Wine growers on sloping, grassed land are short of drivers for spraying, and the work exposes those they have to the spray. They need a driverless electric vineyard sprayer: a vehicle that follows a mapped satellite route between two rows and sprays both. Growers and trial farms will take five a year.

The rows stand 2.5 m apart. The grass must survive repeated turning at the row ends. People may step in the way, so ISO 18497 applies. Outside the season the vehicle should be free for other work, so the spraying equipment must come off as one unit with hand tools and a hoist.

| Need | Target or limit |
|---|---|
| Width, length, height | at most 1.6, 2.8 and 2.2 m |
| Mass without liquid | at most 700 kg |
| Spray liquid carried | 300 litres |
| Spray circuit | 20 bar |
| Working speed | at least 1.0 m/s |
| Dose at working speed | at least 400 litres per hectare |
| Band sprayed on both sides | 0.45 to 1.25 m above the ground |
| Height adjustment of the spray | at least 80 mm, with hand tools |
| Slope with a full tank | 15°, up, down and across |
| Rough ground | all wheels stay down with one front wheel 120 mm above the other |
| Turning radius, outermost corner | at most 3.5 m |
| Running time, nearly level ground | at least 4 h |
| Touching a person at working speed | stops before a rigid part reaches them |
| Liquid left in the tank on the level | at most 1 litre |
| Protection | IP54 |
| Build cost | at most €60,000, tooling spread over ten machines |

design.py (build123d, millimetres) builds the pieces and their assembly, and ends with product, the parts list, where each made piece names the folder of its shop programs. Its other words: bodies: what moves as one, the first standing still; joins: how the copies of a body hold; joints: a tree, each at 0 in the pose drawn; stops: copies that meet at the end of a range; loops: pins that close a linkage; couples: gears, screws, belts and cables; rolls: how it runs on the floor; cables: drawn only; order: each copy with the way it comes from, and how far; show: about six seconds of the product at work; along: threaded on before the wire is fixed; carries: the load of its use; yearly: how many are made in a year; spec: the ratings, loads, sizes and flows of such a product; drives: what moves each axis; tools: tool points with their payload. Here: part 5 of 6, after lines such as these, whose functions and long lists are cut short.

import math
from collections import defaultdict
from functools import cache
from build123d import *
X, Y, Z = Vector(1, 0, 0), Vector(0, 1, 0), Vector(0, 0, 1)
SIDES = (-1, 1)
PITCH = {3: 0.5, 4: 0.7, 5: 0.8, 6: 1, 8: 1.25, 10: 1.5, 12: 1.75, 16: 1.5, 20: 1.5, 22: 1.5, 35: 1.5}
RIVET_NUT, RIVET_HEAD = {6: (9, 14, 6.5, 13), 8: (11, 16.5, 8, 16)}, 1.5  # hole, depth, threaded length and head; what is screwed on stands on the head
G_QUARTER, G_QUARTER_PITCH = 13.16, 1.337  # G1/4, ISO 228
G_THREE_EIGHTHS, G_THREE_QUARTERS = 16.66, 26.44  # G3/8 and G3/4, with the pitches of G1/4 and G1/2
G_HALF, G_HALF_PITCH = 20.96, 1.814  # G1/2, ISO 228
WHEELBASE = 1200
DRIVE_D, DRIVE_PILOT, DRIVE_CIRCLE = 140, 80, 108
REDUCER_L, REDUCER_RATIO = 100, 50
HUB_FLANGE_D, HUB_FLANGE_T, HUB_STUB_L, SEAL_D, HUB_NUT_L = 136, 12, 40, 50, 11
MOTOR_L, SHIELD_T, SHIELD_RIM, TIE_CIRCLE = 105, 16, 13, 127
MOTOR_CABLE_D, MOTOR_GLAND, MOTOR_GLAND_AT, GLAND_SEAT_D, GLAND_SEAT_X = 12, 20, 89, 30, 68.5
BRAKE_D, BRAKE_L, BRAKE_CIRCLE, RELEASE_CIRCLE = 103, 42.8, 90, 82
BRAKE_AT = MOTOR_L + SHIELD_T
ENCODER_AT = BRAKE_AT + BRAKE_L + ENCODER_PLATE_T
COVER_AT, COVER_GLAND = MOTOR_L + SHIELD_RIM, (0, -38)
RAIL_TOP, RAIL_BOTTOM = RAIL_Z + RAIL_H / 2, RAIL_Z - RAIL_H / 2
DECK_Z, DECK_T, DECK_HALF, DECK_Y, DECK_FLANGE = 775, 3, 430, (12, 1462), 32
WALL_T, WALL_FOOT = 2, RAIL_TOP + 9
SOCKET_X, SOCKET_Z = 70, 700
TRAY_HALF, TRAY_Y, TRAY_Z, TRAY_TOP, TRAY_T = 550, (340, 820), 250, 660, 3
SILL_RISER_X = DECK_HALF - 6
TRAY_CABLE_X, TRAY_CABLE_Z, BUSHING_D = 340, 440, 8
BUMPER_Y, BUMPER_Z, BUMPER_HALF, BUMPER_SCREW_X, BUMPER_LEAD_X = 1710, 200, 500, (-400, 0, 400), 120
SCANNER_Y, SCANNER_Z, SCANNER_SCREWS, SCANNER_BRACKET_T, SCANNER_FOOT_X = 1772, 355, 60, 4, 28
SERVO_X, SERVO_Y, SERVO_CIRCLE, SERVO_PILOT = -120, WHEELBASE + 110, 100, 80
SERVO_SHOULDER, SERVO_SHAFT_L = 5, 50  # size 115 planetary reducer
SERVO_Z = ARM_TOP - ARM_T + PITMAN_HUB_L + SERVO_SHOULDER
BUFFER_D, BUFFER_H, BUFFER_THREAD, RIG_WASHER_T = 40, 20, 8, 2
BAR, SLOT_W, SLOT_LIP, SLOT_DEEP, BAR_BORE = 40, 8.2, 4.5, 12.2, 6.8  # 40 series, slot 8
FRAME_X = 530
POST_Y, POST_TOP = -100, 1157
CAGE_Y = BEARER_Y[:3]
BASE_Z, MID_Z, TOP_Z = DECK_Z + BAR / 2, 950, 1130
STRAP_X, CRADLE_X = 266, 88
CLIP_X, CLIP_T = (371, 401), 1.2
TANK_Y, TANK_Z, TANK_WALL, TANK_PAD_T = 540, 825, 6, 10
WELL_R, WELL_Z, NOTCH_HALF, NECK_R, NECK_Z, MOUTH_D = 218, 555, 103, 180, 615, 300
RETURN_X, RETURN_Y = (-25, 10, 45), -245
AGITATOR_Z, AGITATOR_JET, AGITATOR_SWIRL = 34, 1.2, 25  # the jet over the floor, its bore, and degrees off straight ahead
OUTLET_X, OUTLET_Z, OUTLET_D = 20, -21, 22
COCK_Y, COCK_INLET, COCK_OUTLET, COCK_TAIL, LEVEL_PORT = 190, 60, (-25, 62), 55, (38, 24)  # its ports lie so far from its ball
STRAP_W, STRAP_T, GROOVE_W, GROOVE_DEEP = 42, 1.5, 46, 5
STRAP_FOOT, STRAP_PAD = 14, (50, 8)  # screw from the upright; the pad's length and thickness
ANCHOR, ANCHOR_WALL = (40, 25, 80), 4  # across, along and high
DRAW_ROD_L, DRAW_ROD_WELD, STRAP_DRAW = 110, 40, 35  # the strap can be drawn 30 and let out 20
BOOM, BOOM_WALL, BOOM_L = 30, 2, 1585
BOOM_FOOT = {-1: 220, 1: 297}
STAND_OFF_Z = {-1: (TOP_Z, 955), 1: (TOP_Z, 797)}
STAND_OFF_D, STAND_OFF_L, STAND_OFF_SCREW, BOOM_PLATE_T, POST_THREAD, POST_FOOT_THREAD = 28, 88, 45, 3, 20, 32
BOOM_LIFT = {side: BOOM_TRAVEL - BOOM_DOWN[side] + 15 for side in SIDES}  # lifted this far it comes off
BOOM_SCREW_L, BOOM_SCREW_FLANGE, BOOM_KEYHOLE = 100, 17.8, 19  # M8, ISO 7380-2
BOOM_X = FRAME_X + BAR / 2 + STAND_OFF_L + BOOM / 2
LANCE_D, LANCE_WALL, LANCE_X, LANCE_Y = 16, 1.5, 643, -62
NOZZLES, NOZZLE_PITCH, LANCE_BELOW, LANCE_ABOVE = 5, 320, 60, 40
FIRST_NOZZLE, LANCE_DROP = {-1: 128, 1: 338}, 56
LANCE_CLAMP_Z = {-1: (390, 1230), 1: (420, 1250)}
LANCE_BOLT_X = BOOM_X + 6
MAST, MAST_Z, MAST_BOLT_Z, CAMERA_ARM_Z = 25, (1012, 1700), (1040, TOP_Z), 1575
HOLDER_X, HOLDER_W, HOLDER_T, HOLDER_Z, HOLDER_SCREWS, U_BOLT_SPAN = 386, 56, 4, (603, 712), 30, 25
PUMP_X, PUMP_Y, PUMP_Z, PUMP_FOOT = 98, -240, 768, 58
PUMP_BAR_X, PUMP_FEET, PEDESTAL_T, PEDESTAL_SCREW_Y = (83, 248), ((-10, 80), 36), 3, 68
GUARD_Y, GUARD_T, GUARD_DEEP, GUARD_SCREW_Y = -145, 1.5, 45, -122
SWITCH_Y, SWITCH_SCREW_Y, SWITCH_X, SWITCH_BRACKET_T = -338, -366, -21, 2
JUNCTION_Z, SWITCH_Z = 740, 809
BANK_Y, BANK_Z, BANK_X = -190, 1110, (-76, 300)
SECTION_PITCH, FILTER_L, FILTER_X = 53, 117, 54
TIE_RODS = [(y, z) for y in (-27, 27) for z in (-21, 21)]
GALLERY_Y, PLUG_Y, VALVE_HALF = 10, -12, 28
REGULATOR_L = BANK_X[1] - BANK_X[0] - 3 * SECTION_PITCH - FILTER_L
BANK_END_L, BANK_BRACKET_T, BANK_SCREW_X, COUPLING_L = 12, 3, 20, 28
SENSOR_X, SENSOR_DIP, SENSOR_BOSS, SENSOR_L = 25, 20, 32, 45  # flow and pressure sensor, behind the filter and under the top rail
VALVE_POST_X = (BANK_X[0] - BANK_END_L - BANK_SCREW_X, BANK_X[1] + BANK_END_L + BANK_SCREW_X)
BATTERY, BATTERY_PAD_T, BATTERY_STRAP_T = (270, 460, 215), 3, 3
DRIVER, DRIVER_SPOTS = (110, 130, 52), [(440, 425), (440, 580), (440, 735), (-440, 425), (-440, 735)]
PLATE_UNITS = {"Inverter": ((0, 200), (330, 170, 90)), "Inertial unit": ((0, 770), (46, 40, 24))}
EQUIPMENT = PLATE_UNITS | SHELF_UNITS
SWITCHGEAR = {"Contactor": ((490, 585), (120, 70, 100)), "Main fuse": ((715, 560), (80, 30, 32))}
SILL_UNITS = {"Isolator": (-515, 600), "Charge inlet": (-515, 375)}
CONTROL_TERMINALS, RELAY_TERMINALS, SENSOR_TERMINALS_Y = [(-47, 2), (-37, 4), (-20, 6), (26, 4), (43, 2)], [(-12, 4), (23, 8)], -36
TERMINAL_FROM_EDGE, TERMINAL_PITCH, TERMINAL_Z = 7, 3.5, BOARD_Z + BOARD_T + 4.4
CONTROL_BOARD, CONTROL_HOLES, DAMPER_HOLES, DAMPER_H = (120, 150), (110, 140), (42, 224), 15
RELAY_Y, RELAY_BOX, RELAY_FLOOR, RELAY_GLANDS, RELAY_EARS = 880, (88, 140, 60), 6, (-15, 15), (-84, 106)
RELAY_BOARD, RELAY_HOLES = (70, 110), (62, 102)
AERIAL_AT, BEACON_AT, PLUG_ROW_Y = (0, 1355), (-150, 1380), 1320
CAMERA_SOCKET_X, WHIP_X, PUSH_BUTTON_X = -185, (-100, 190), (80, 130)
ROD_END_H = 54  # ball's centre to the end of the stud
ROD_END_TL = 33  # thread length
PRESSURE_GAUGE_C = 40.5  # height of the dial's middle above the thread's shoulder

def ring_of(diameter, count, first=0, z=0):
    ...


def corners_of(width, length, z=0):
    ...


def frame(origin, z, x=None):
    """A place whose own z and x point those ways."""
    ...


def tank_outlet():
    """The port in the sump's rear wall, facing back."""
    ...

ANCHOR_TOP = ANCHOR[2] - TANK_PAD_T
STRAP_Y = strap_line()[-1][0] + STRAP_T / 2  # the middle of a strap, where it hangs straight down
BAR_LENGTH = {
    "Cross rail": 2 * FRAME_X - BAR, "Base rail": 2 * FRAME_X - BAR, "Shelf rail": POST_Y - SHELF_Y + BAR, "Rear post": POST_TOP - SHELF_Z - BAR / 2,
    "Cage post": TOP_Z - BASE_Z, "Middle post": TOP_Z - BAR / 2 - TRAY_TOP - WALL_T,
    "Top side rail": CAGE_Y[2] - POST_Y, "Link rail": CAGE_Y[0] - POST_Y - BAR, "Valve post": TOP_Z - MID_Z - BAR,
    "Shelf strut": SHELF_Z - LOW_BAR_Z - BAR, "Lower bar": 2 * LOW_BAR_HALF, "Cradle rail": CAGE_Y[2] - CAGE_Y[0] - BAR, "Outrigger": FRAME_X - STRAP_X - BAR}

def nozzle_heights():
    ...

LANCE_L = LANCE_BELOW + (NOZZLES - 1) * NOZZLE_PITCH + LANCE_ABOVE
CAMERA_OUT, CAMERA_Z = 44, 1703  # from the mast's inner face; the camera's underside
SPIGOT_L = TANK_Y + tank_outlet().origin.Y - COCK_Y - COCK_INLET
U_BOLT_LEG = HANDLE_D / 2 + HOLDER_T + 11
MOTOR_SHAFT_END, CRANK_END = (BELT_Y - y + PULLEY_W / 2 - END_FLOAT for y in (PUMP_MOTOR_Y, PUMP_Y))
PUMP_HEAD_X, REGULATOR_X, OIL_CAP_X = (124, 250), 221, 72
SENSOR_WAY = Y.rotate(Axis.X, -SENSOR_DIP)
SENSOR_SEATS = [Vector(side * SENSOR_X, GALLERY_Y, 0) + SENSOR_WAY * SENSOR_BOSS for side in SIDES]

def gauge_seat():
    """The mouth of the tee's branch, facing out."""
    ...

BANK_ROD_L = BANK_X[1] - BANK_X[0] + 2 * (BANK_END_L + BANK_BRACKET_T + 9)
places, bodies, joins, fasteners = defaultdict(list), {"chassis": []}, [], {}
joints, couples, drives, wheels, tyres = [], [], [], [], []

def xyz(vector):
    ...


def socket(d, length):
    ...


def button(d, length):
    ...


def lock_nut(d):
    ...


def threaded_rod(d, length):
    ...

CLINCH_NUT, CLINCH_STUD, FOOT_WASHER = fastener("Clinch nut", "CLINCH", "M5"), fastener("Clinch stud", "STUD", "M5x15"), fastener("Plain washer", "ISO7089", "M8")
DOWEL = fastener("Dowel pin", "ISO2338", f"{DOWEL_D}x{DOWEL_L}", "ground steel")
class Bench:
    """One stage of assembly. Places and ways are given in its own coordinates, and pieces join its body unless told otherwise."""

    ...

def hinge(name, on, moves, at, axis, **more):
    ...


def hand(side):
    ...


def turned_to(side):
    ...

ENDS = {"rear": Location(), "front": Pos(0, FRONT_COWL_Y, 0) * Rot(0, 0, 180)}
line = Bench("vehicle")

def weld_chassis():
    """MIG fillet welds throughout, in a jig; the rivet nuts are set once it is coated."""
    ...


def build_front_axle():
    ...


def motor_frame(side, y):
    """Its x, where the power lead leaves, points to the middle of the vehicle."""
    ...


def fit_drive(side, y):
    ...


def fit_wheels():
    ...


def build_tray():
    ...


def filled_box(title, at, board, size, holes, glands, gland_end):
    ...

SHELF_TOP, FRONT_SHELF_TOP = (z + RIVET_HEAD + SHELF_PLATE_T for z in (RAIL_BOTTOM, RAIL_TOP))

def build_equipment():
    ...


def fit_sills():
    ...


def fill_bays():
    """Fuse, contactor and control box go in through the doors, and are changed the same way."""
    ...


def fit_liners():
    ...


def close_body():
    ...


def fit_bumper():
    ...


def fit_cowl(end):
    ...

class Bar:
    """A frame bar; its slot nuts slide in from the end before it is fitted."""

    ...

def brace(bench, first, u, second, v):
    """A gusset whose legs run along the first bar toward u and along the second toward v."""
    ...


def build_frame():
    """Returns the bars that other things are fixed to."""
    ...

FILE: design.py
def fit_tank(bars):
    at = Pos(0, TANK_Y, TANK_Z)
    tank, port = Bench("tank", at=at), tank_outlet()
    shell = tank.put("Tank")
    elbows = [tank.put(piece, Pos(x, RETURN_Y, WELL_Z), Z, 30, joined=[shell]) for piece, x in zip(("Relief elbow", "Return elbow", "Return elbow"), RETURN_X)]
    tank.put("Agitator", Pos(RETURN_X[2], RETURN_Y, WELL_Z) * Rot(0, 0, -AGITATOR_SWIRL), joined=elbows[2:], path=[[0, 0, -10], [-70, 200, 0], [0, 0, 640]])
    tank.put("Tank spigot", port.location, port.z_dir, 35, joined=[shell])
    cock = Pos(OUTLET_X, COCK_Y - TANK_Y, OUTLET_Z)
    tank.put("Drain cock", cock, -Y, 20)
    tank.put("Level sensor", cock * Pos(0, *LEVEL_PORT), Z, 15)
    tank.put("Suction strainer", cock * frame((0, *COCK_OUTLET), -Y, X), -Y, 20)
    neck = Pos(0, 0, NECK_Z)
    ring = tank.put("Lid ring", neck, Z, 60, joined=[shell])
    tank.put("Filler basket", neck, Z, 260, joined=[ring], by="rests")
    tank.put("Tank lid", neck, Z, 60)
    for x in (-STRAP_X, -CRADLE_X, CRADLE_X, STRAP_X):
        line.put("Rubber strip", at * Pos(x, 0, -TANK_PAD_T), Z, 20, joined=[bars["cradle", x].copy], by="glue")
    line.take(tank, Z, 400)
    for x in (-STRAP_X, STRAP_X):  # the rear foot is screwed down, then the nut in the anchor draws the strap tight
        rear, front = (bars["cradle", x].nut(Y * (TANK_Y + y), Z) for y in (-STRAP_Y - STRAP_FOOT, STRAP_Y))
        line.put("Strap anchor", Pos(front), Y, 40)
        line.put(button(8, 14), Pos(front + Z * ANCHOR_WALL), path=[[0, 0, 17], [0, 30, 0]])
        strap = Bench(f"{hand(x)} strap", at=at * Pos(x, 0, 0))
        band = strap.put("Tank strap")
        strap.put(threaded_rod(8, DRAW_ROD_L), Pos(0, STRAP_Y, ANCHOR_TOP + STRAP_DRAW + DRAW_ROD_WELD), -Z, 50, joined=[band])
        line.take(strap, Z, 720)
        line.put("Strap pad", Pos(rear + Z * STRAP_T), -Y, 30)
        line.put(button(8, 20), Pos(rear + Z * (STRAP_T + STRAP_PAD[1])), Z, 23)
        line.put(lock_nut(8), frame(front + Z * (ANCHOR[2] - ANCHOR_WALL), -Z), path=[[0, 0, -33], [0, 30, 0]])
    rail = Bar(line, "Cross rail", (0, CAGE_Y[2], TOP_Z), X, Z)
    for side in SIDES:
        brace(line, rail, X * -side, bars["side", side], -Y)


SECTION_X = [BANK_X[0] + (k + 0.5) * SECTION_PITCH for k in range(3)]
BANK_FILTER_X = BANK_X[0] + 3 * SECTION_PITCH + FILTER_L / 2
BANK_REGULATOR_X = BANK_X[1] - REGULATOR_L / 2
VALVE_PLACES = {**{f"section valve {k}": x for k, x in enumerate(SECTION_X, 1)}, "regulating valve": BANK_REGULATOR_X}
ELBOW_WAY = X.rotate(Axis.Z, 205)
LANCE_FEET = {side: (side * LANCE_X, LANCE_Y - 30, FIRST_NOZZLE[side] - LANCE_BELOW - LANCE_DROP * (side > 0) - 11) for side in SIDES}

RETURN_BUNDLE = [(480, -168, 690), (472, -165, 763), (410, -160, 993), (356, -152, 1130), (264, -40, 1238), (150, 95, 1352), (75, 172, 1432), (28, 261, 1430)]


def bundle_line():
    """Points between the two black return hoses, each with their heading as seen from behind."""
    spots = [Vector(p) for p in RETURN_BUNDLE]
    return [(b, Vector(c.X - a.X, 0, c.Z - a.Z).normalized()) for a, b, c in zip(spots, spots[1:], spots[2:])]


def fit_valve_bank(bars):
    """The modules come with O-rings in their flanges and sockets, which are left undrawn"""
    bank = Bench("valve bank", at=Pos(0, BANK_Y, BANK_Z))
    bank.put("Bank end", Pos(BANK_X[0] - BANK_END_L, 0, 0))

    def valve(name, x, parts, torque, speed):
        case, plug, *_ = bank.unit([parts[0], (parts[1], name, Pos(0, PLUG_Y, 0)), *parts[2:]], Pos(x, 0, 0), X)
        hinge(name, "chassis", name, (x, BANK_Y + PLUG_Y, BANK_Z), Z, range=[0, 90])
        drives.append({"joint": name, "by": [case, plug], "rated": torque, "peak": 2 * torque, "speed": speed})

    for k, x in enumerate(SECTION_X, 1):
        valve(f"section valve {k}", x, ["Section valve body", "Section valve plug", "Section valve band"], 1.2, 90)
    drain = Pos(FILTER_X - FILTER_L / 2, 0, 0)
    _, cock, lever = bank.unit(["Line filter", ("Filter drain", None, drain), ("Cock lever", None, drain * Pos(0, 0, -199))], Pos(BANK_FILTER_X, 0, 0), X)
    joins.extend([[lever, cock, "press"], ["Regulating valve knob-1", "Regulating valve body-1", "press"]])  # hand levers and knob turn as sold, but are drawn fixed
    valve("regulating valve", BANK_REGULATOR_X, ["Regulating valve body", "Regulating valve plug", "Regulating valve knob"], 3, 15)
    bank.put("Bank end", Pos(BANK_X[1], 0, 0), X)
    faces = {-1: BANK_X[0] - BANK_END_L, 1: BANK_X[1] + BANK_END_L}
    for side, x in faces.items():
        bank.put("Bank bracket", Pos(x, 0, 0) * Rot(0, 90 - 90 * side, 0), X * side)
    for y, z in TIE_RODS:
        bank.put(threaded_rod(6, BANK_ROD_L), frame((sum(BANK_X) / 2 + BANK_ROD_L / 2, y, z), X), X, BANK_ROD_L)
    for side, x in faces.items():
        bank.fasten(lock_nut(6), [(x + side * BANK_BRACKET_T, y, z) for y, z in TIE_RODS], X * side)
    for x, parts in zip((*SECTION_X, BANK_REGULATOR_X), (["Hose union"], ["Outlet cock", "Outlet lever"], ["Outlet cock", "Outlet lever"], ["Hose union"])):
        outlet, *levers = bank.unit(parts, Pos(x, PLUG_Y, -38), -Z, 15)
        joins.extend([lever, outlet, "press"] for lever in levers)
    bank.put("Hose elbow", frame((SECTION_X[1], PLUG_Y, -146), Z, ELBOW_WAY), -Z, 20, joined=["Outlet cock-1"], by="crimp")
    bank.put("Hose coupling", Pos(SECTION_X[2], PLUG_Y, -146), -Z, 20, joined=["Outlet cock-2"], by="crimp")
    for piece, seat in zip(("Flow sensor", "Pressure sensor"), SENSOR_SEATS):
        bank.put(piece, frame(seat + X * BANK_FILTER_X, SENSOR_WAY), SENSOR_WAY, 15)
    line.take(bank, -Y, 400)
    for x, side in zip(VALVE_POST_X, SIDES):
        spots = [bars["top"].nut(X * x, -Y), bars["valve", side].nut(Z * (2 * BANK_Z - TOP_Z), -Y)]
        line.fasten(button(8, 14), [p - Y * BANK_BRACKET_T for p in spots], -Y)
    line.put("Inlet union", frame((faces[1], BANK_Y + GALLERY_Y, BANK_Z), -X), X, 15)
    tee = frame((faces[-1], BANK_Y + GALLERY_Y, BANK_Z), X, Y)
    line.unit(["Gauge nut", "Gauge tee"], tee, -X, 15)
    seat = tee * gauge_seat().location
    gauge = frame(seat.position, Plane(seat).z_dir, Y.cross(Plane(seat).z_dir))
    line.unit(["Pressure gauge stem", "Pressure gauge case", "Pressure gauge dial", ("Pressure gauge pointer", "gauge pointer")], gauge, Plane(seat).z_dir, 20)
    hinge("gauge pointer", "chassis", "gauge pointer", (gauge * Pos(0, 0, PRESSURE_GAUGE_C)).position, Y, range=[0, 270], holds_by="load")
    for k in (3, 5, 1):
        a, b, c = (Vector(p) for p in RETURN_BUNDLE[k - 1:k + 2])
        way = (b - a).normalized() + (c - b).normalized()
        line.put("Bundle tie", frame(b, way, Y.cross(way)), in_place="tied")
    line.put("Hose tie", Pos(-322, POST_Y, MID_Z), in_place="tied", joined=[bars["middle"].copy], by="tie")
    spots = [bars["top"].nut(X * side * x, Z) for side in SIDES for x in CLIP_X]
    line.step([line.place("Cable clip", Pos(p)) for p in spots], Z, 20)
    line.fasten(button(8, 12), [p + Z * CLIP_T for p in spots], Z)


def fit_boom(side, bars):
    out, post = X * side, bars["post", side]
    lance = Bench(f"{hand(side)} lance", at=Pos(side * LANCE_X, LANCE_Y, FIRST_NOZZLE[side] - LANCE_BELOW))
    tube = lance.put("Lance", turned_to(side))
    clamps = [z - FIRST_NOZZLE[side] + LANCE_BELOW for z in LANCE_CLAMP_Z[side]]
    for z in sorted([*nozzle_heights(), *clamps]):
        if z in clamps:
            lance.put("Lance clamp", Pos(0, 0, z) * Rot(0, 90 - 90 * side, 0), Z, LANCE_L - z + 20, joined=[tube], by="clamp")
        else:
            joins.append([lance.unit(["Nozzle body", "Nozzle cap"], Pos(0, 0, z) * turned_to(side), Z, LANCE_L - z + 20)[0], tube, "clamp"])
    lance.put("Lance cap", Pos(0, 0, LANCE_L), Z, 20, joined=[tube], by="crimp")
    if side > 0:
        tube = lance.put("Lance extension", Location(), -Z, 20, joined=[tube], by="crimp")
    lance.put("Narrow lance foot" if side > 0 else "Lance foot", Pos(0, 0, -LANCE_DROP * (side > 0)), -Z, 20, joined=[tube], by="crimp")
    boom = Bench(f"{hand(side)} boom")
    boom.put(f"{hand(side).title()} boom", Pos(side * BOOM_X, POST_Y, BOOM_FOOT[side]) * turned_to(side))
    boom.take(lance, Y, 30)
    boom.fasten(socket(5, 75), [(side * LANCE_BOLT_X, LANCE_Y + 13, z) for z in LANCE_CLAMP_Z[side]], Y)
    boom.fasten(lock_nut(5), [(side * LANCE_BOLT_X, POST_Y - BOOM / 2, z) for z in LANCE_CLAMP_Z[side]], -Y)

    on_post = Pos(side * FRAME_X, POST_Y, 0) * turned_to(side)
    line.put("Boom plate", on_post * Pos(0, 0, POST_TOP + BOOM_PLATE_T), Z)
    line.fasten(button(8, 16), [(side * FRAME_X, POST_Y, POST_TOP + BOOM_PLATE_T)], Z)
    seats = [post.nut(Z * z, out) for z in STAND_OFF_Z[side]]
    for z in STAND_OFF_Z[side]:
        line.put("Stand off", on_post * frame((BAR / 2, 0, z), X, -Z), out, 70)
    line.fasten(button(5, 10), [seats[0] + out * STAND_OFF_SCREW - Y * side * (STAND_OFF_D / 2 + BOOM_PLATE_T)], Y * -side)
    line.fasten("Boom screw", [p + out * (STAND_OFF_L + BOOM_WALL) for p in seats], out, further=STAND_OFF_L)
    line.take(boom, path=[[0, 0, BOOM_LIFT[side]], [side * 60, 0, 0]])


MAST_X = -FRAME_X - (BAR + MAST) / 2


def fit_mast(bars):
    mast = Bench("camera mast", at=Pos(MAST_X, CAGE_Y[1], 0))
    tube = mast.put("Mast", Pos(0, 0, MAST_Z[0]))
    mast.put("Camera arm", Pos(MAST / 2, 0, CAMERA_ARM_Z), X, 20)
    mast.fasten(socket(6, 12), [(MAST / 2 - BOOM_WALL, 0, CAMERA_ARM_Z)], -X, further=MAST)
    mast.put("Camera", Pos(MAST / 2 + CAMERA_OUT, 0, CAMERA_Z), Z, 20)
    for z in (1175, 1300, 1425, 1550):
        mast.put("Mast tie", Pos(0, 0, z), in_place="tied", joined=[tube], by="tie")
    line.take(mast, -X, 120)
    spots = [bars["cage", -1].nut(Z * MAST_BOLT_Z[0], -X), bars["side", -1].nut(Y * CAGE_Y[1], -X)]
    line.fasten(button(8, 12), [p - X * BOOM_WALL for p in spots], -X, further=MAST)


RELAY_Z = TOP_Z + BAR / 2


def fit_relay_box(bars):
    line.take(filled_box("Relay", Pos(FRAME_X, RELAY_Y, RELAY_Z), "Valve board", RELAY_BOX, RELAY_HOLES, RELAY_GLANDS, 1), Z, 20)
    line.fasten(button(8, 16), [bars["side", 1].nut(Y * (RELAY_Y + y), Z) + Z * RELAY_FLOOR for y in RELAY_EARS], Z)


def build_vehicle():
    weld_chassis()
    build_front_axle()
    for y in (0, WHEELBASE):
        for side in SIDES:
            fit_drive(side, y)
    build_tray()
    build_equipment()
    fit_sills()
    fit_liners()
    close_body()
    fill_bays()
    for end in ENDS:
        fit_cowl(end)
    fit_bumper()
    fit_wheels()
    bars = build_frame()
    fit_tank(bars)
    fit_valve_bank(bars)
    for side in SIDES:
        fit_boom(side, bars)
    fit_mast(bars)
    fit_relay_box(bars)


build_vehicle()


# ======================================================================== materials and bought parts

RED, FRAME_PAINT, ANODISED, CHROMATED = "#b0123c", "black paint", "#d4d6d2 anodised aluminium", "#c2b064 zinc"
S235, S355, ALLOY, SHEET_ALUMINIUM, PROFILE = "mild steel S235", "structural steel S355", "alloy steel 42CrMo4", "aluminium 5052-H32", "aluminium 6063-T6"


def made(material, finish, *names, **more):
    return {name: {"folder": name.lower().replace(" ", "_"), "material": material, "finish": finish, **more} for name in names}


def thread(d, start, end, male=False, pitch=None):
    return {"male": male, "d": d, "pitch": pitch or PITCH[d], "from": xyz(start), "to": xyz(end)}


def threads(d, spots, way, depth, **how):
    return [thread(d, spot, Vector(spot) + way * depth, **how) for spot in spots]


def bought(title, parts):
    """One thing as it is sold; each of its parts has material, finish, grams and perhaps threads."""
    return {name: {"bought": title, "material": part[0], "finish": part[1], "grams": part[2], **({"threads": part[3]} if len(part) > 3 else {})} for name, part in parts.items()}


def single(name, title, *part):
    return bought(title, {name: part})


O = Vector(0, 0, 0)
G12, G14 = {"pitch": G_HALF_PITCH}, {"pitch": G_QUARTER_PITCH}
BARREL = threads(22, [O], -Z, 14, male=True)
OUTLET_SOCKET, NIPPLE = threads(G_HALF, [(0, PLUG_Y, -38)], Z, 12, **G12), threads(G_HALF, [O], Z, 10, male=True, **G12)
SENSOR_STUD = threads(G_QUARTER, [O], -Z, 10, male=True, **G14)

# The buttons, cocks and levers of bought units move as sold, but are drawn fixed, as they stand at work
pieces = {
    **made(S235, FRAME_PAINT, "Chassis rail", "Cross member", "Pivot member", "Rock stop", "Tray beam", "Deck post", "Deck bearer", "Mounting pad", "Aerial pad", "Bumper bar",
           "Lower cowl bar", "Upper cowl bar", "Battery strap", "Pedestal", "Scanner bracket"),
    **made(S355, FRAME_PAINT, "Rear axle", "Tow eye", "Rear side plate", "Front side plate", "Pivot plate", "Drive plate", "Front beam", "Beam boss", "Steering stop", "Servo bracket",
           "Knuckle arm", "Knuckle collar", "Pitman arm", "Pitman hub"),
    **made(S235, "zinc steel", "Pin cap", "Strap pad", "Strap anchor"),
    **made(S235, "#c9cdc4 paint", "Tray", "Tray end"),
    **made(ALLOY, "blackened steel", "Hub shaft", "Rotor shaft", "Kingpin", "Pivot pin"),
    **made("steel C45", "zinc steel", "Bearing housing", "End shield", "Drag link", "Tie rod", "Link spacer", "Motor pulley", "Pump pulley"),
    **made("aluminium 6061-T6", "black anodised aluminium", "Motor housing", "Brake cover"),
    **made("aluminium 6061-T6", ANODISED, "Stand off", "Aerial foot", "Aerial mast"),
    **made(SHEET_ALUMINIUM, ANODISED, "Deck", "Deck hatch", "Arch liner", "Equipment plate", "Front shelf", "Encoder plate", "Boom plate", "Shelf plate",
           "Tube holder", "Switch bracket", "Control lid", "Relay lid"),
    **made(SHEET_ALUMINIUM, f"{RED} paint", "Tail plate"),
    **made(SHEET_ALUMINIUM, "#c9cdc4 paint", "Left sill", "Right sill", "Bay door"),
    **made(SHEET_ALUMINIUM, "#8a7c78 paint", "Side wall", "Rear wall", "Front wall"),
    **made("ASA", f"{RED} plastic", "Cowl"),
    **made("PP", "#2c2c2e plastic", "Arch trim"),
    **made("acrylic", "#0c0c12 plastic", "Window pane"),
    **made("rubber EPDM", "#4e494b rubber", "Step mat", "Window rim"),
    **made("rubber EPDM", "black rubber", "Rubber strip", "Battery pad", "Door gasket", "Hatch gasket"),
    **made("foam", "black rubber", "Control gasket", "Relay gasket"),
    **made(PROFILE, ANODISED, *BAR_LENGTH, "Left boom", "Right boom", "Mast"),
    **made("HDPE", "#454346 plastic", "Tank"),
    **made("stainless steel 304", "white paint", "Tank strap"),
    **made("stainless steel 304", "stainless steel", "Lance", "Bank bracket", "Rig sleeve", "Tray shim"),
    **made("PA12", "#c8cac8 plastic", "Lance clamp"),
    **made("PA12", "#7c8088 plastic", "Control box", "Relay box"),
    **made(S235, "#dcd8bc zinc", "Carrying tube"),
    **made(S235, CHROMATED, "Motor bar", "Pump bar"),
    **made("steel DC01", "#ad9a4a zinc", "Guard plate", "Guard cover"),
    **made("FR4", "green", "Controller board", "Valve board"),

    **bought("wheel 22 x 7 - 12 with lug tyre, 4 x 100, 400 kg", {"Rim": ("mild steel", "white paint", 5800), "Tyre": ("rubber NR", "#232325 rubber", 8200)}),
    **single("Wheel stud", "knurled wheel stud M12 x 1.5 x 36", "steel 10.9", "zinc steel", 42, threads(12, [(0, 0, HUB_FLANGE_T)], Z, 24, male=True, pitch=1.5)),
    **single("Wheel nut", "flanged wheel nut M12 x 1.5", "steel 10", "zinc steel", 28, threads(12, [O], Z, 15, pitch=1.5)),
    **bought("taper roller bearing 30207, 35 x 72 x 18.25", {"Taper cup": ("bearing steel 100Cr6", "ground steel", 106), "Taper cone": ("bearing steel 100Cr6", "ground steel", 214)}),
    **single("Hub seal", "rotary shaft seal 50 x 72 x 8, type AS, nbr", "rubber NBR", "black rubber", 30),
    **single("Hub nut", "self-locking bearing nut GUK 7, M35 x 1.5, with nylon insert", "steel", "zinc steel", 62, threads(35, [O], Z, HUB_NUT_L)),
    **single("Rotor key", "parallel key DIN 6885 A 5 x 5 x 16", "steel C45", "steel", 3),
    **bought("planetary reducer size 140, two stages, 50:1, hollow output splined 32 x 24 x 1.25 JIS D 2001, 400 N m rated, 640 peak", {
        "Reducer case": ("steel", "dark grey paint", 7400, [*threads(10, ring_of(DRIVE_CIRCLE, 4, 45), -Z, 20), *threads(6, ring_of(DRIVE_CIRCLE, 2), -Z, 12),
                                                           *threads(6, ring_of(TIE_CIRCLE, 4, 45, -REDUCER_L), Z, 14)]),
        "Reducer output": ("steel", "steel", 1800), "Reducer input": ("steel", "steel", 250)}),
    **bought("frameless torque motor 115 x 50, bore 72, 8.2 N m, 22 N m peak, 48 V, 3000 rpm", {
        "Stator stack": ("laminated silicon steel", "steel", 1097), "Stator windings": ("copper, potted", "copper", 370), "Rotor ring": ("steel ring with neodymium magnets", "nickel", 683)}),
    "Ball bearing inner": {"bought": "BEARING 6004"}, "Ball bearing outer": {"bought": "BEARING 6004"},
    **bought("spring-applied brake 8 N m, 24 V, bore 14, 103 x 42.8, with two release screws", {"Brake body": ("mild steel S235", "zinc steel", 1356), "Brake disc": ("steel hub, aluminium disc with linings", "black linings", 144)}),
    **bought("blind hollow-shaft encoder 44, bore 14 with clamp ring, 1024 lines and commutation tracks, 5 V", {"Encoder body": ("PBT", "black plastic", 45), "Encoder hub": ("aluminium", "aluminium", 10)}),

    **{f"Rivet nut M{d}": {"bought": f"blind rivet nut M{d}, flat head, sheet 0.5-3, steel", "material": "zinc steel", "finish": "zinc steel", "grams": grams,
                           "threads": threads(d, [Z * -RIVET_NUT[d][1]], Z, RIVET_NUT[d][2])} for d, grams in ((6, 4.3), (8, 6.7))},
    "Cable gland": {"bought": "GLAND M16", "finish": "black plastic"},
    **single("Motor gland", "cable gland M20 x 1.5, cable 7 to 13 mm, nylon, IP68", "PA6", "black plastic", 13, threads(MOTOR_GLAND, [O], -Z, 8, male=True)),
    **single("Release plug", "winged blind plug M16 x 1.5 with seal", "PA6", "red plastic", 3, threads(16, [O], -Z, 6, male=True)),
    **single("Gland nut", "hex lock nut M16x1.5, 19 across flats", "brass", "nickel", 3, threads(16, [O], Z, 3)),
    **single("Panel nut", "hex lock nut M22x1.5, 27 across flats", "brass", "nickel", 8, threads(22, [O], Z, 4)),
    **single("Cable bush", "rubber cable bush for a hole of 8, bore 6.2", "rubber EPDM", "black rubber", 0.3),
    **single("Grommet", "rubber grommet for a hole of 50, bore 42", "rubber EPDM", "black rubber", 12),

    **single("Pivot bush", "flanged composite bush 30 x 34 x 26, flange 42", "steel-backed bronze with PTFE", "bronze", 46),
    **single("Rubber buffer", "rubber buffer 40 x 20, tapped M8", "rubber NR", "black rubber", 48, threads(8, [O], -Z, BUFFER_THREAD)),
    **bought("servo gear motor 48 V 300 W, 1.6 N m, planetary reducer 150:1, shaft splined 32 x 24 x 1.25 JIS D 2001, brake, absolute encoder, IP65", {
        "Servo case": ("steel and aluminium", "dark grey paint", 8200, threads(10, ring_of(SERVO_CIRCLE, 4, 45), Z, 16)),
        "Servo output": ("steel", "steel", 900, threads(10, [(0, 0, -SERVO_SHOULDER - SERVO_SHAFT_L)], Z, 22))}),
    **bought("rod end M12, male, right-hand, bore 12, 19 kN", {"Rod end body": ("zinc steel", "zinc steel", 59, threads(12, [(0, 0, -ROD_END_H)], Z, ROD_END_TL, male=True)), "Rod end ball": ("bearing steel", "chrome", 26)}),

    **single("Battery", "lithium iron phosphate battery 51.2 V 100 Ah with protection, cell monitor, thermistors and covered posts, IP67", "cells in a steel case", "#30343a paint", 48000),
    **single("Motor driver", "brushless servo drive 48 V, 60 A, 120 A peak, CAN, precharge, two-channel safe torque off, brake switch with a 24 V feed of its own, IP65", "aluminium case", "black anodised aluminium", 1100),
    **single("Converter", "DC converter 48 V to 12 V 20 A and 24 V 8 A, isolated, IP65", "aluminium case", "aluminium", 1000),
    **single("Inverter", "sine inverter 48 V to 200 V three-phase, 2 kW, soft start, remote input for a dry contact, earth-leakage trip, fanless, IP65", "aluminium case", "#2a5a9a paint", 5200),
    **single("Computer", "fanless computer 12 V 25 W with satellite receiver, IP67", "aluminium case", "black anodised aluminium", 1400),
    **single("Router", "mobile router 12 V 6 W with fail-safe radio stop receiver, two contacts, IP67", "aluminium case", "dark grey paint", 300),
    **single("Inertial unit", "inertial measurement unit 12 V 1 W, CAN, IP67", "aluminium case", "orange paint", 75),
    **single("Safety controller", "safety controller 24 V, PL d: two-channel inputs with test pulses, 8k2 edge and OSSD inputs, contactor monitoring, manual reset, four force-guided contacts, lamp output, IP67",
             "aluminium case", "yellow paint", 600),
    **single("Contactor", "contactor box 48 V 250 A: two contactors in series with mirror contacts, 24 V coils, five branch fuses, IP67", "PBT and copper", "black plastic", 1500),
    **single("Main fuse", "fuse 200 A 80 V in a sealed holder, IP67", "PBT and copper", "black plastic", 180),
    **single("Terminal box", "distribution box with 24 keyed sockets and self-resetting fuses, 12 V and 24 V, 30 A, IP67", "PA6 and copper", "grey plastic", 950),
    **single("Box damper", "rubber buffer mount 15 x 15 M4, stud 10 mm and tapped hole", "rubber NR", "black rubber", 7.6, [thread(4, O, (0, 0, -10), True), thread(4, (0, 0, DAMPER_H), (0, 0, DAMPER_H - 4))]),
    **bought("emergency stop button 22, head 40, twist release, 2 NC, with potted lead, IP67", {"Stop button body": ("PA6", "yellow plastic", 45, BARREL), "Stop button head": ("PA6", "red plastic", 15)}),
    **single("Isolator", "battery isolator switch 48 V 250 A", "PA6 and copper", "red plastic", 190, BARREL),
    **single("Charge inlet", "charge inlet 60 V 50 A with cap", "PA6 and brass", "black plastic", 90, BARREL),
    **single("Rig power socket", "circular connector 3 poles and earth 250 V 16 A, keyed, with plug", "PA6 and brass", "black plastic", 90, BARREL),
    **single("Rig signal socket", "circular connector 12 poles 12 V 5 A, keyed, with plug", "PA6 and brass", "black plastic", 90, BARREL),
    **single("Camera socket", "circular connector 8 poles, keyed, with plug, IP67", "PA6 and brass", "black plastic", 70, BARREL),
    **single("Push button", "push button 22, 1 NO, IP67", "PA6", "blue plastic", 35, BARREL),
    **single("Warning beacon", "flashing LED beacon with sounder 24 V 2 W, 95 dB, through-hole base M22, IP65", "PC", "#f0a018 plastic", 80, BARREL),
    **single("Whip aerial", "whip aerial 600 for mobile and 900 MHz bands, through-hole base M22", "glass fibre and brass", "black plastic", 140, BARREL),
    **single("Satellite aerial", "RTK satellite aerial 150, with pole clamp 32", "ASA", "white plastic", 450),
    **single("Laser scanner", "outdoor safety laser scanner 24 V 8 W, 270 degrees, PL d, two OSSD outputs, IP67", "aluminium case", "dark grey paint", 700,
             threads(5, corners_of(SCANNER_SCREWS, SCANNER_SCREWS), Z, 12)),
    **single("Sonar", "ultrasonic range sensor 12 V, twin transducer, angled housing, beam 30 degrees high, IP67", "PA6", "black plastic", 110),
    **single("Safety edge", "foam safety bumper 1080 x 175 x 550, overtravel 385, with two sprung feelers 1220 across, 8k2 switch loop, ISO 13856-3", "PU foam on an aluminium carrier", "black rubber", 6800,
             threads(6, [(x, 0, 0) for x in BUMPER_SCREW_X], Y, 14)),

    **single("Gusset", "die-cast corner bracket 40 for profile, slot 8", "aluminium A380", "#c4c6c2 paint", 42),
    **single("Slot nut", "T-slot nut for profile, slot 8, M8, steel", "mild steel", "zinc steel", 12.6, threads(8, [(0, 0, 1.2 - SLOT_LIP)], -Z, 7.6)),
    **single("End cap", "end cap for profile 40 x 40, with ribbed pin", "TPE", "#d0d2d0 plastic", 6),
    **single("Rig washer", "large washer ISO 7093 M8", "steel", "zinc steel", 6),
    **single("Boom screw", f"flanged button head screw ISO 7380-2 M8 x {BOOM_SCREW_L}", "steel 10.9", "zinc steel", 38, threads(8, [O], -Z, BOOM_SCREW_L, male=True)),
    **bought("clamp-on nozzle for 16 pipe, anti-drip valve, hollow cone tip 0.8 l/min at 15 bar", {
        "Nozzle body": ("acetal", "black plastic", 18, threads(G_THREE_EIGHTHS, [X * 14], X, 8, male=True, **G14)),
        "Nozzle cap": ("acetal with a ceramic tip", "#1590d8 plastic", 12, threads(G_THREE_EIGHTHS, [X * 14], X, 8, **G14))}),
    **single("Lance cap", "press-fit end cap for 16 pipe", "stainless steel 316", "stainless steel", 20),
    **single("Lance extension", "press-fit extension for 16 pipe", "stainless steel 316", "stainless steel", 50),
    **single("Lance foot", "press-fit elbow for 16 pipe with tail and ferrule for hose 10 x 17", "stainless steel 316", "stainless steel", 70),
    **single("Narrow lance foot", "press-fit elbow for 16 pipe with tail and ferrule for hose 8 x 14", "stainless steel 316", "stainless steel", 64),
    **single("Cable clip", "cable clip for 9.5, hole 8.4", "stainless steel 304", "stainless steel", 5),
    **single("Camera arm", "jointed camera arm with ball head, 1/4-20", "aluminium", "black anodised aluminium", 140,
             [thread(6, O, (13, 0, 0)), *threads(6.35, [(CAMERA_OUT, 0, CAMERA_Z - CAMERA_ARM_Z)], Z, 5, male=True, pitch=1.27)]),
    **single("Camera", "weatherproof camera 12 V 3 W", "PC", "black plastic", 160, threads(6.35, [O], Z, 7, pitch=1.27)),
    **single("Mast tie", "cable tie 4.8 x 200", "PA6", "black plastic", 1.2),
    **single("Bundle tie", "cable tie 4.8 x 120", "PA6", "white plastic", 0.8),
    **single("Hose tie", "cable tie 7.6 x 300", "PA6", "white plastic", 3.5),

    **single("Lid ring", "weld-on ring for a screw lid 350", "HDPE", "#1c1c1e plastic", 520, threads(350, [(0, 0, 8)], Z, 22, male=True, pitch=6)),
    **single("Tank lid", "vented screw lid 350, 430 across", "PP", "#2c2c2e plastic", 1200, threads(350, [(0, 0, 8)], Z, 22, pitch=6)),
    **single("Filler basket", "filler basket strainer 300 x 200", "PP", "black plastic", 420),
    **single("Return elbow", "weld-on tank elbow with tail and nut for hose 8 x 14", "HDPE", "black plastic", 22),
    **single("Relief elbow", "weld-on tank elbow with tail and nut for hose 13 x 20", "HDPE", "black plastic", 26),
    **single("Agitator", "venturi agitator on a weld-on drop tube: jet 1.2, 3 l/min at 15 bar, moves 15 l/min", "HDPE", "black plastic", 150),
    **single("Tank spigot", "weld-in tank pipe 22 with a G3/4 socket", "HDPE", "black plastic", 45, threads(G_THREE_QUARTERS, [Z * SPIGOT_L], -Z, 14, **G12)),
    **single("Drain cock", "three-way ball cock G3/4 with sensor port G1/4 and drain tail for hose 13 x 20", "PP", "black plastic", 210,
             [*threads(G_THREE_QUARTERS, [Y * COCK_INLET], Y, 12, male=True, **G12), *threads(G_THREE_QUARTERS, [(0, *COCK_OUTLET)], Y, 13, **G12), *threads(G_QUARTER, [(0, *LEVEL_PORT)], -Z, 12, **G14)]),
    **single("Level sensor", "hydrostatic level sensor 0 to 100 mbar, 4 to 20 mA, 8 to 30 V, G1/4, IP67", "stainless steel 316", "stainless steel", 80, SENSOR_STUD),
    **single("Pressure sensor", "pressure transducer 0 to 25 bar, 4 to 20 mA, 8 to 30 V, G1/4, IP67", "stainless steel 316", "stainless steel", 60, SENSOR_STUD),
    **single("Flow sensor", "insertion flow sensor 1 to 25 l/min, 25 bar, pulse output, G1/4, IP67", "stainless steel 316", "stainless steel", 50, SENSOR_STUD),
    **single("Suction strainer", "suction strainer G3/4 with shut-off cock, 50 mesh", "PP with stainless mesh", "black plastic", 380, threads(G_THREE_QUARTERS, [O], -Z, 12, male=True, **G12)),

    **single("Grip", "handle grip for 19 tube", "rubber EPDM", "#1aa2e0 rubber", 25),
    **single("U bolt", "U-bolt M6 for 19 tube", "steel", "zinc steel", 20, threads(6, [(side * U_BOLT_SPAN / 2, -U_BOLT_LEG, 0) for side in SIDES], Y, 16, male=True)),
    **bought("induction motor IEC 80 B3, 0.75 kW, 1450 rpm, 200 V three-phase", {
        "Pump motor case": ("aluminium, steel and copper", "#85888c paint", 9500),
        "Pump motor rotor": ("steel", "blackened steel", 3500, threads(6, [Y * MOTOR_SHAFT_END], -Y, 16))}),
    **bought("three-plunger sprayer pump, 13 l/min at 725 rpm, 20 bar, with relief valve and air chamber", {
        "Crankcase": ("aluminium A380", "#c9ba7c paint", 2200, [thread(16, (OIL_CAP_X, 0, 34), (OIL_CAP_X, 0, 22)), *threads(8, [(x, side * PUMP_FEET[1] / 2, -PUMP_FOOT) for x in PUMP_FEET[0] for side in SIDES], Z, 16)]),
        "Crankshaft": ("steel", "steel", 950, threads(6, [Y * CRANK_END], -Y, 16)), "Connecting rod": ("aluminium", "aluminium", 35),
        "Plunger": ("stainless steel with a ceramic sleeve", "white ceramic", 260), "Crank cap": ("steel", "chrome", 90), "Oil cap": ("PA6", "red plastic", 15, threads(16, [Z * 24], Z, 10, male=True)),
        "Pump head": ("brass", "nickel", 4600, [*threads(16, [(REGULATOR_X, -18, 84)], Z, 20, male=True), *threads(G_QUARTER, [X * (PUMP_HEAD_X[1] + 6)], -X, 12, **G14)]),
        "Pump cock": ("brass", "brass", 120, threads(G_QUARTER, [X * (PUMP_HEAD_X[1] + 6)], -X, 10, male=True, **G14)), "Pump lever": ("PA6", "red plastic", 4),
        "Pressure knob": ("PA6", "black plastic", 90, threads(16, [Z * 84], Z, 24))}),
    **single("Pulley washer", "mudguard washer 6.4 x 30 x 2", "steel", "zinc steel", 10),
    "V belt": {"bought": "V-belt A, 13 x 8, inside length 940", "material": "rubber", "finish": "black rubber", "grams": 102, "flexible": True},
    **single("Guard post", "hexagon stand-off M6 x 45, tapped through", "steel", "zinc steel", 21, threads(6, [O], Z, GUARD_DEEP)),
    **single("Junction box", "junction box 88 x 88 x 46, IP65, with two glands", "PC", "#e4e4cc plastic", 190, threads(4, [(side * 25, 0, 0) for side in SIDES], -Y, 10)),
    **bought("push-button motor switch 250 V 15 A with overload trip", {
        "Switch case": ("steel", "#a8a8a0 paint", 170, threads(4, [(side * 25, 0, 0) for side in SIDES], -Y, 10)), "On button": ("PC", "black plastic", 2), "Off button": ("PC", "red plastic", 2)}),

    **bought("motorised section valve 12 V 0.35 A, 20 bar, with gear motor and end switches", {
        "Section valve body": ("PA6-GF30", "#1e1e22 plastic", 620, OUTLET_SOCKET), "Section valve plug": ("stainless steel 316", "stainless steel", 90), "Section valve band": ("PA6", "#2a8cf0 plastic", 10)}),
    **bought("motorised regulating valve 12 V 0.35 A, 20 bar, with gear motor and end switches", {
        "Regulating valve body": ("PA6-GF30", "#2a2a2e plastic", 1250, OUTLET_SOCKET), "Regulating valve plug": ("stainless steel 316", "stainless steel", 90), "Regulating valve knob": ("PA6", "#1878d8 plastic", 6)}),
    **bought("pressure filter 80 mesh, 20 bar, with drain cock and two sensor ports G1/4", {
        "Line filter": ("PA6-GF30", "#1e1e22 plastic", 780, [*threads(G_QUARTER, [(FILTER_X - FILTER_L / 2, 0, -178)], Z, 12, **G14), *threads(G_QUARTER, SENSOR_SEATS, -SENSOR_WAY, 12, **G14)]),
        "Filter drain": ("brass", "nickel", 70, threads(G_QUARTER, [Z * -178], Z, 10, male=True, **G14)), "Cock lever": ("PA6", "red plastic", 4)}),
    **single("Bank end", "manifold end flange G1/2", "PA6-GF30", "#1e1e22 plastic", 55, threads(G_HALF, [(0, GALLERY_Y, 0)], X, BANK_END_L, **G12)),
    **single("Hose union", "swivel hose union G1/2 with tail and ferrule for hose 8 x 14", "brass", "brass", 90, NIPPLE),
    **single("Inlet union", "swivel hose union G1/2 with tail and ferrule for hose 10 x 17", "brass", "brass", 100, NIPPLE),
    **bought("outlet cock G1/2 with union nut and pipe end 14", {"Outlet cock": ("brass", "brass", 170, NIPPLE), "Outlet lever": ("PA6", "red plastic", 3)}),
    **single("Hose elbow", "crimp elbow 14 with tail and ferrule for hose 10 x 17", "stainless steel 316", "stainless steel", 60),
    **single("Hose coupling", "crimp coupling 14 with tail and ferrule for hose 8 x 14", "stainless steel 316", "stainless steel", 40),
    **bought("slanted gauge tee G1/4 with bleed cap, on a swivel nut G1/2", {
        "Gauge nut": ("brass", "brass", 38, NIPPLE), "Gauge tee": ("brass", "nickel", 165, threads(G_QUARTER, [gauge_seat().origin], -gauge_seat().z_dir, 14, **G14))}),
    **bought("pressure gauge 63, 0 to 25 bar, G1/4 below", {
        "Pressure gauge stem": ("brass", "brass", 38, threads(G_QUARTER, [O], -Z, 11, male=True, **G14)), "Pressure gauge case": ("mild steel S235", "chrome", 77),
        "Pressure gauge dial": ("aluminium", "#dfe2da paint", 3.8), "Pressure gauge pointer": ("aluminium", "black paint", 0.37)}),
    **fasteners,
}


# ======================================================================== hoses and wiring

cables = []
BLACK, ORANGE = "black rubber", "#ff5a1e rubber"
COCK = Vector(OUTLET_X, COCK_Y, TANK_Z + OUTLET_Z)


def hose(d, finish, leaves, points, arrives):
    """It hangs in a fair curve through its points; a point may name another body than the chassis."""
    spots = [Vector(p[:3]) for p in points]
    ways = [leaves, *[(b - a).normalized() + (c - b).normalized() for a, b, c in zip(spots, spots[1:], spots[2:])], arrives]
    cables.append({"d": d, "finish": finish, "through": [[p[3] if len(p) > 3 else "chassis", xyz(spot), xyz(Vector(way).normalized())] for p, spot, way in zip(points, spots, ways)]})


def lead(d, *corners, finish=BLACK):
    """It runs straight, and bends round each corner at a little over three diameters' radius."""
    spots, owners = [Vector(p[:3]) for p in corners], [p[3] if len(p) > 3 else "chassis" for p in corners]
    ways = [(b - a).normalized() for a, b in zip(spots, spots[1:])]
    through = [(owners[0], spots[0], ways[0])]
    for owner, spot, a, b in zip(owners[1:], spots[1:], ways, ways[1:]):
        run = 3.3 * d * math.tan(math.radians(a.get_angle(b)) / 2)
        through += [(owner, spot - a * run, a), (owner, spot + b * run, b)]
    through.append((owners[-1], spots[-1], ways[-1]))
    cables.append({"d": d, "finish": finish, "through": [[owner, xyz(spot), xyz(way)] for owner, spot, way in through]})


def lay_hoses():
    """Tank, strainer, pump, bank; sections 2 and 3 feed the lances and section 1 the agitator, and the regulator and the relief valve spill back to the tank."""
    outlet_y, pump = BANK_Y + PLUG_Y, Vector(PUMP_X, PUMP_Y, PUMP_Z)
    union_z, cock_z = BANK_Z - 100, BANK_Z - 146
    returns = [(x, TANK_Y + RETURN_Y - 34, TANK_Z + WELL_Z + 50) for x in RETURN_X]
    lead(20, xyz(COCK - Z * COCK_TAIL), (OUTLET_X, COCK_Y, 700), (OUTLET_X, 62, 615), (OUTLET_X, 62, 240))  # the drain ends over a tray on the ground
    hose(24, BLACK, -Y, [xyz(COCK + Vector(0, COCK_OUTLET[0] - 124, COCK_OUTLET[1])), (105, -38, 862), (210, -40, 845), (305, -40, 795), (326, -90, 720), xyz(pump + Vector(222, 62, -70))], -Y)
    hose(17, ORANGE, X, [xyz(pump + X * (PUMP_HEAD_X[1] + 68)), (470, -240, 740), (488, -232, 665), (462, -215, 598), (390, -215, 574), (275, -230, 565), (190, -250, 550), (122, -280, 512), (108, -310, 465),
                         (164, -333, 412), (268, -341, 398), (359, -340, 410), (455, -325, 478), (488, -312, 581), (505, -295, 670), (548, -270, 790), (556, -245, 900), (525, -208, 1015), (465, -186, 1092),
                         (BANK_X[1] + BANK_END_L + 62, BANK_Y + GALLERY_Y, BANK_Z)], -X)
    hose(20, "#e0485a rubber", (-8, -40, 6), [xyz(pump + Vector(REGULATOR_X - 8, -58, 46)), (278, -362, 852), (236, -362, 922), (155, -282, 1088), (112, -205, 1185), (58, -40, 1262), (3, 95, 1367), (-18, 182, 1417), returns[0]], Y)
    to_tank = lambda k: [*[xyz(spot + Y.cross(way) * (14 * k - 7)) for spot, way in bundle_line()], returns[1 + k]]
    hose(14, BLACK, -Z, [(BANK_REGULATOR_X, outlet_y, union_z), (256, -175, 880), (272, -160, 760), (288, -160, 660), (292, -215, 608), (314, -266, 545), (374, -277, 512), (430, -252, 556), (450, -196, 650), *to_tank(0)], Y)
    hose(14, BLACK, -Z, [(SECTION_X[0], outlet_y, union_z), (-54, -195, 827), (-42, -200, 690), (-15, -230, 567), (50, -280, 482), (130, -305, 432), (264, -315, 415), (364, -308, 432), (450, -285, 520), (497, -205, 600), (486, -168, 690), *to_tank(1)], Y)
    elbow = Vector(SECTION_X[1], outlet_y, cock_z - 12) + ELBOW_WAY * 50
    hose(17, ORANGE, ELBOW_WAY, [xyz(elbow), (-131, -215, 950), (-226, -155, 944), (-322, -127, 922), (-406, -160, 840), (-489, -225, 728), (-562, -248, 640), (-590, -235, 520), (-608, -200, 325), (-612, -190, 160), (-626, -165, 82), LANCE_FEET[-1]], Y)
    hose(14, BLACK, -Z, [(SECTION_X[2], outlet_y, cock_z - COUPLING_L), (78, -226, 882), (130, -295, 838), (142, -345, 785), (104, -385, 752), (50, -412, 790), (15, -365, 865), (12, -270, 905), (28, -215, 935), (36, -150, 982), (90, -70, 985), (220, -35, 900),
                         (340, -12, 812), (444, -25, 754), (545, -35, 715), (600, -90, 680), (625, -150, 610), (644, -175, 420), (646, -168, 262), LANCE_FEET[1]], Y)


def wire_rig():
    gland = lambda side: (SWITCH_X + side * 60, SWITCH_Y - 20, JUNCTION_Z + 2)
    hose(8, BLACK, (1.4, 0, 1), [(-100, -270, 810), (-72, -300, 836), (-50, -355, 845), (5, -385, 835), (45, -376, 820), (80, -364, 804), (98, -358, 774), (80, -358, 748), gland(1)], -X)
    hose(10, BLACK, -X, [gland(-1), (-104, -352, 732), (-111, -332, 706), (-97, -298, 690), (-68, -258, 690), (-20, -228, 690), (45, -170, 690), (130, -160, 690), (195, -190, 728), (228, -270, 738), (283, -325, 719), (356, -330, 708), (430, -300, 725), (440, -200, 752), (400, -110, 765),
                         (340, -68, 708), (260, -70, 690), (140, -78, 700), (92, -72, 700), (SOCKET_X, DECK_Y[0] - WALL_T - 50, SOCKET_Z)], Y)
    lead(8, (SWITCH_X - 20, SWITCH_Y - 20, JUNCTION_Z + 44), (SWITCH_X - 20, SWITCH_Y - 20, SWITCH_Z - 19))
    relay = [(FRAME_X - x, RELAY_Y + RELAY_BOARD[1] / 2 - TERMINAL_FROM_EDGE + 2, RELAY_Z + TERMINAL_Z) for x in RELAY_GLANDS]
    rail, ahead, clipped = TOP_Z + BAR / 2, CAGE_Y[2] + 56, POST_Y + 13.75
    lead(9.5, (-SOCKET_X, DECK_Y[0] - WALL_T - 50, SOCKET_Z), (-SOCKET_X, -72, SOCKET_Z), (-290, -72, 745), (-450, -72, 745), (-470, -150, 690), (-538, -150, 740), (-538, -140, 1100), (-500, -120, rail + 14), (-450, clipped, rail + 4.75), (450, clipped, rail + 4.75),
         (497, -45, rail), (497, -10, 1090), (497, 60, 1050), (497, ahead, 1050), (relay[1][0], ahead, relay[1][2]), relay[1])
    lead(9, relay[0], (relay[0][0], ahead + 14, relay[0][2]), (484, ahead + 14, 1050), (484, 60, 1050), (484, -30, 1090), (400, -60, rail + 20), (BANK_REGULATOR_X - 10, -80, rail + 20), (BANK_REGULATOR_X - 10, -100, 1240), (BANK_REGULATOR_X - 10, BANK_Y + 36, 1240))
    for k, x in enumerate(SECTION_X):
        z = 1194 + 6 * k
        lead(5, (BANK_REGULATOR_X - 30, BANK_Y + 36, z), (BANK_REGULATOR_X - 30, -112 + 7 * k, z), (x, -112 + 7 * k, z), (x, BANK_Y + 50, z))
    down = (MAST_X, CAGE_Y[1] + MAST / 2 + 4)
    lead(7, (MAST_X + MAST / 2 + CAMERA_OUT - 58, CAGE_Y[1], CAMERA_Z + 28), (-606, 700, 1715), (-614, 704, 1650), (-600, 722, 1605), (*down, 1580), (*down, 1175), (MAST_X, 730, 1100), (MAST_X, 730, 900), (MAST_X, 850, 870),
         (-480, 900, 870), (-480, 1030, 870), (CAMERA_SOCKET_X, PLUG_ROW_Y, 870), (CAMERA_SOCKET_X, PLUG_ROW_Y, DECK_Z + 50))
    # The sensors' leads join the valves' cable in the regulating valve's case.
    back = lambda x, z: [(BANK_REGULATOR_X + x, -118, z), (BANK_REGULATOR_X + x, BANK_Y + 36, z)]
    for seat, x, z in zip(SENSOR_SEATS, (-48, -38), (1240, 1225)):
        end = Vector(BANK_FILTER_X, BANK_Y, BANK_Z) + seat + SENSOR_WAY * SENSOR_L
        turns = end + SENSOR_WAY * 50
        lead(4, xyz(end), xyz(turns), (turns.X, turns.Y, z), *back(x, z))
    end = COCK + Vector(0, LEVEL_PORT[0], LEVEL_PORT[1] + 60)
    lead(4, xyz(end), xyz(end + Z * 30), (140, -45, 1040), (140, -45, 1256), *back(-28, 1256))
    # In the relay box their cores branch off that cable, over the board to the sensors' terminals.
    x, y, z = relay[0]
    inlet = Vector(FRAME_X + RELAY_BOARD[0] / 2 - TERMINAL_FROM_EDGE + 2, RELAY_Y + SENSOR_TERMINALS_Y + 1.5 * TERMINAL_PITCH, z)
    hose(3, BLACK, Z, [(x, y + 3, z), (x + 7, y - 10, z + 18), *[xyz(inlet + Vector(p)) for p in ((4, 26, 18), (7, 7, 8), (0, 0, 0))]], -X)


def unit_top(name):
    return (SHELF_TOP if name in PLATE_UNITS else FRONT_SHELF_TOP) + EQUIPMENT[name][1][2]


def on_unit(name, dx=0, dy=0):
    return (EQUIPMENT[name][0][0] + dx, EQUIPMENT[name][0][1] + dy, unit_top(name))


def overhead(d, start, end, z, *between, **how):
    """Up from one terminal, along at the height z, and up or down to the other."""
    lead(d, start, (*start[:2], z), *[(*p, z) for p in between], (*end[:2], z), end, **how)


LANE_Z = RAIL_BOTTOM - 18  # cables cross the tray between the batteries and the plate
BAY_X = SILL_RISER_X + WALL_T


def under(name, x, y):
    """A terminal on the underside of a unit in the left bay."""
    (_, z), (_, tall, _) = SWITCHGEAR[name]
    return (x, y, z - tall / 2)


def unit_side(name, way, along=0, up=20):
    """A socket in the side of a unit that faces that way."""
    (x, y), (width, length, high) = EQUIPMENT[name]
    return (x + (way.X * width / 2 if way.X else along), y + (way.Y * length / 2 if way.Y else along), unit_top(name) - high + up)


def to_terminal_box(d, corners, x, row, **how):
    """Forward over the equipment plate, to a socket in one of the three rows in the box's back."""
    (_, y), (_, length, _) = EQUIPMENT["Terminal box"]
    z = FRONT_SHELF_TOP + 16 + 20 * row
    lead(d, *corners, (x, y - length / 2 - 90, z), (x, y - length / 2, z), **how)


RISE_Z = FRONT_SHELF_TOP + 16  # cables from the tray come up through the plate to the lowest row


def wire_supply():
    post, middle = TRAY_Z + TRAY_T + BATTERY_PAD_T + BATTERY[2] + 6.5, sum(TRAY_Y) / 2
    x = BATTERY[0] / 2
    for y, end, finish in ((middle - 150, under("Contactor", -470, 440), BLACK), (middle + 150, under("Main fuse", -442, 735), ORANGE)):
        lead(12, (11 - x, y, post), (x - 11, y, post), finish=finish)
        lead(12, (-x - 11, y, post), (*end[:2], post), end, finish=finish)
    (fuse_y, fuse_z), (contactor_y, contactor_z) = SWITCHGEAR["Main fuse"][0], SWITCHGEAR["Contactor"][0]
    (x, y), inlet, inside = SILL_UNITS["Isolator"], SILL_UNITS["Charge inlet"], TRAY_TOP + WALL_T - 30
    lead(12, (-BAY_X - 32, fuse_y - 22, fuse_z), (x, fuse_y - 22, fuse_z), (x, y + 6, fuse_z), (x, y + 6, inside), finish=ORANGE)
    lead(12, (x, y - 6, inside), (x, y - 6, contactor_z), (-489, contactor_y + 60, contactor_z), finish=ORANGE)
    lead(12, (*inlet, inside), (*inlet, contactor_z), (-480, contactor_y - 60, contactor_z), finish=ORANGE)
    for y, x, finish in ((455, -140, ORANGE), (467, -152, BLACK)):
        start = under("Contactor", -440, y)
        lead(8, start, (*start[:2], LANE_Z), (x, y, LANE_Z), (x, y, 660), (x, 250, 660), (x, 250, unit_top("Inverter")), finish=finish)
    start = (SOCKET_X, EQUIPMENT["Inverter"][0][1] - EQUIPMENT["Inverter"][1][1] / 2 + 30, unit_top("Inverter"))
    lead(10, start, (*start[:2], SOCKET_Z), (SOCKET_X, DECK_Y[0] - WALL_T + 30, SOCKET_Z))
    converter = TRAY_Z + TRAY_T + 44
    lead(9, under("Contactor", -489, 530), (-489, 530, converter), finish=ORANGE)
    to_terminal_box(9, [(-405, 522, converter), (-405, 522, 420), (-405, 491, LANE_Z), (-95, 491, LANE_Z), (-95, 491, RISE_Z), (-95, 600, RISE_Z)], 28, 0)


def wire_drives():
    """The drivers of each bay hang on one pair of cables from the contactor, and on one bus."""
    top = TRAY_Z + TRAY_T + DRIVER[2]
    for k, finish in enumerate((ORANGE, BLACK)):
        left, right = under("Contactor", -489, 460 + 12 * k), under("Contactor", -445, 530 + 12 * k)
        lead(9, left, (*left[:2], top), finish=finish)
        lead(9, right, (*right[:2], LANE_Z), (489, right[1], LANE_Z), (489, right[1], top), finish=finish)
    for side, spots in ((1, DRIVER_SPOTS[:3]), (-1, DRIVER_SPOTS[3:])):
        for a, b in zip(spots, spots[1:]):
            for x, finish in ((side * 474, ORANGE), (side * 461, BLACK)):
                overhead(9, (x, a[1] + 40, top), (x, b[1] - 40, top), top + 70, finish=finish)
            overhead(8, (side * 443, a[1] + 45, top), (side * 443, b[1] - 45, top), top + 35)
        x, socket_x = {-1: (-75, 46), 1: (150, 160)}[side]
        to_terminal_box(8, [(side * 432, 415, top), (side * 432, 415, LANE_Z), (x, 415, LANE_Z), (x, 415, RISE_Z), (x, 600, RISE_Z)], socket_x, 0)

    for side in SIDES:
        for y, wall, way, spot in ((0, TRAY_Y[0], -1, 425), (WHEELBASE, TRAY_Y[1], 1, 735)):
            at, owner = motor_frame(side, y), f"{hand(side)} knuckle" if y else "chassis"
            power, signal = ((at * Pos(p)).position for p in ((GLAND_SEAT_X - 8, 0, MOTOR_GLAND_AT), (*COVER_GLAND, BRAKE_AT + BRAKE_L)))
            hole = lambda dx: [(side * (TRAY_CABLE_X + dx), wall - way * 70, TRAY_CABLE_Z), (side * (TRAY_CABLE_X + dx), wall + way * 45, TRAY_CABLE_Z)]
            first = lambda x: [(side * x, spot - way * 25, top), (side * x, spot - way * 25, TRAY_CABLE_Z - 50)]
            slack = [(side * 115, wall + way * 55, 315), (side * 105, wall + way * 100, 180)] if y else []
            lead(MOTOR_CABLE_D, *first(417), *hole(8), *slack, (power.X, power.Y - way * 110, power.Z, owner), (*power, owner), finish=ORANGE)
            sag = [(side * 60, wall + way * 60, 400), (side * 25, wall + way * 150, 170), (side * 25, y - 90, 170)] if y else [(signal.X - side * 100, 110, signal.Z)]
            lead(8, *first(395), *hole(-8), *sag, (signal.X - side * 100, y, signal.Z, owner), (*signal, owner))
            branch = [(at * Pos(COVER_GLAND[0], v, z)).position for v, z in ((COVER_GLAND[1], ENCODER_AT + 30), (COVER_GLAND[1], ENCODER_AT + 10), (-22, ENCODER_AT + 10))]
            lead(4, *[(*p, owner) for p in branch])  # the encoder's cores
    plug = (SERVO_X + 52, SERVO_Y, SERVO_Z + 190, "front beam")
    lead(12, (417, 600, top), (417, 600, 380), (TRAY_CABLE_X, 660, TRAY_CABLE_Z + 12), (TRAY_CABLE_X, 865, TRAY_CABLE_Z + 12), (130, 865, 460), (130, 1120, 502), (130, SERVO_Y, 502),
         (130, SERVO_Y, plug[2]), (0, SERVO_Y, plug[2], "front beam"), plug, finish=ORANGE)
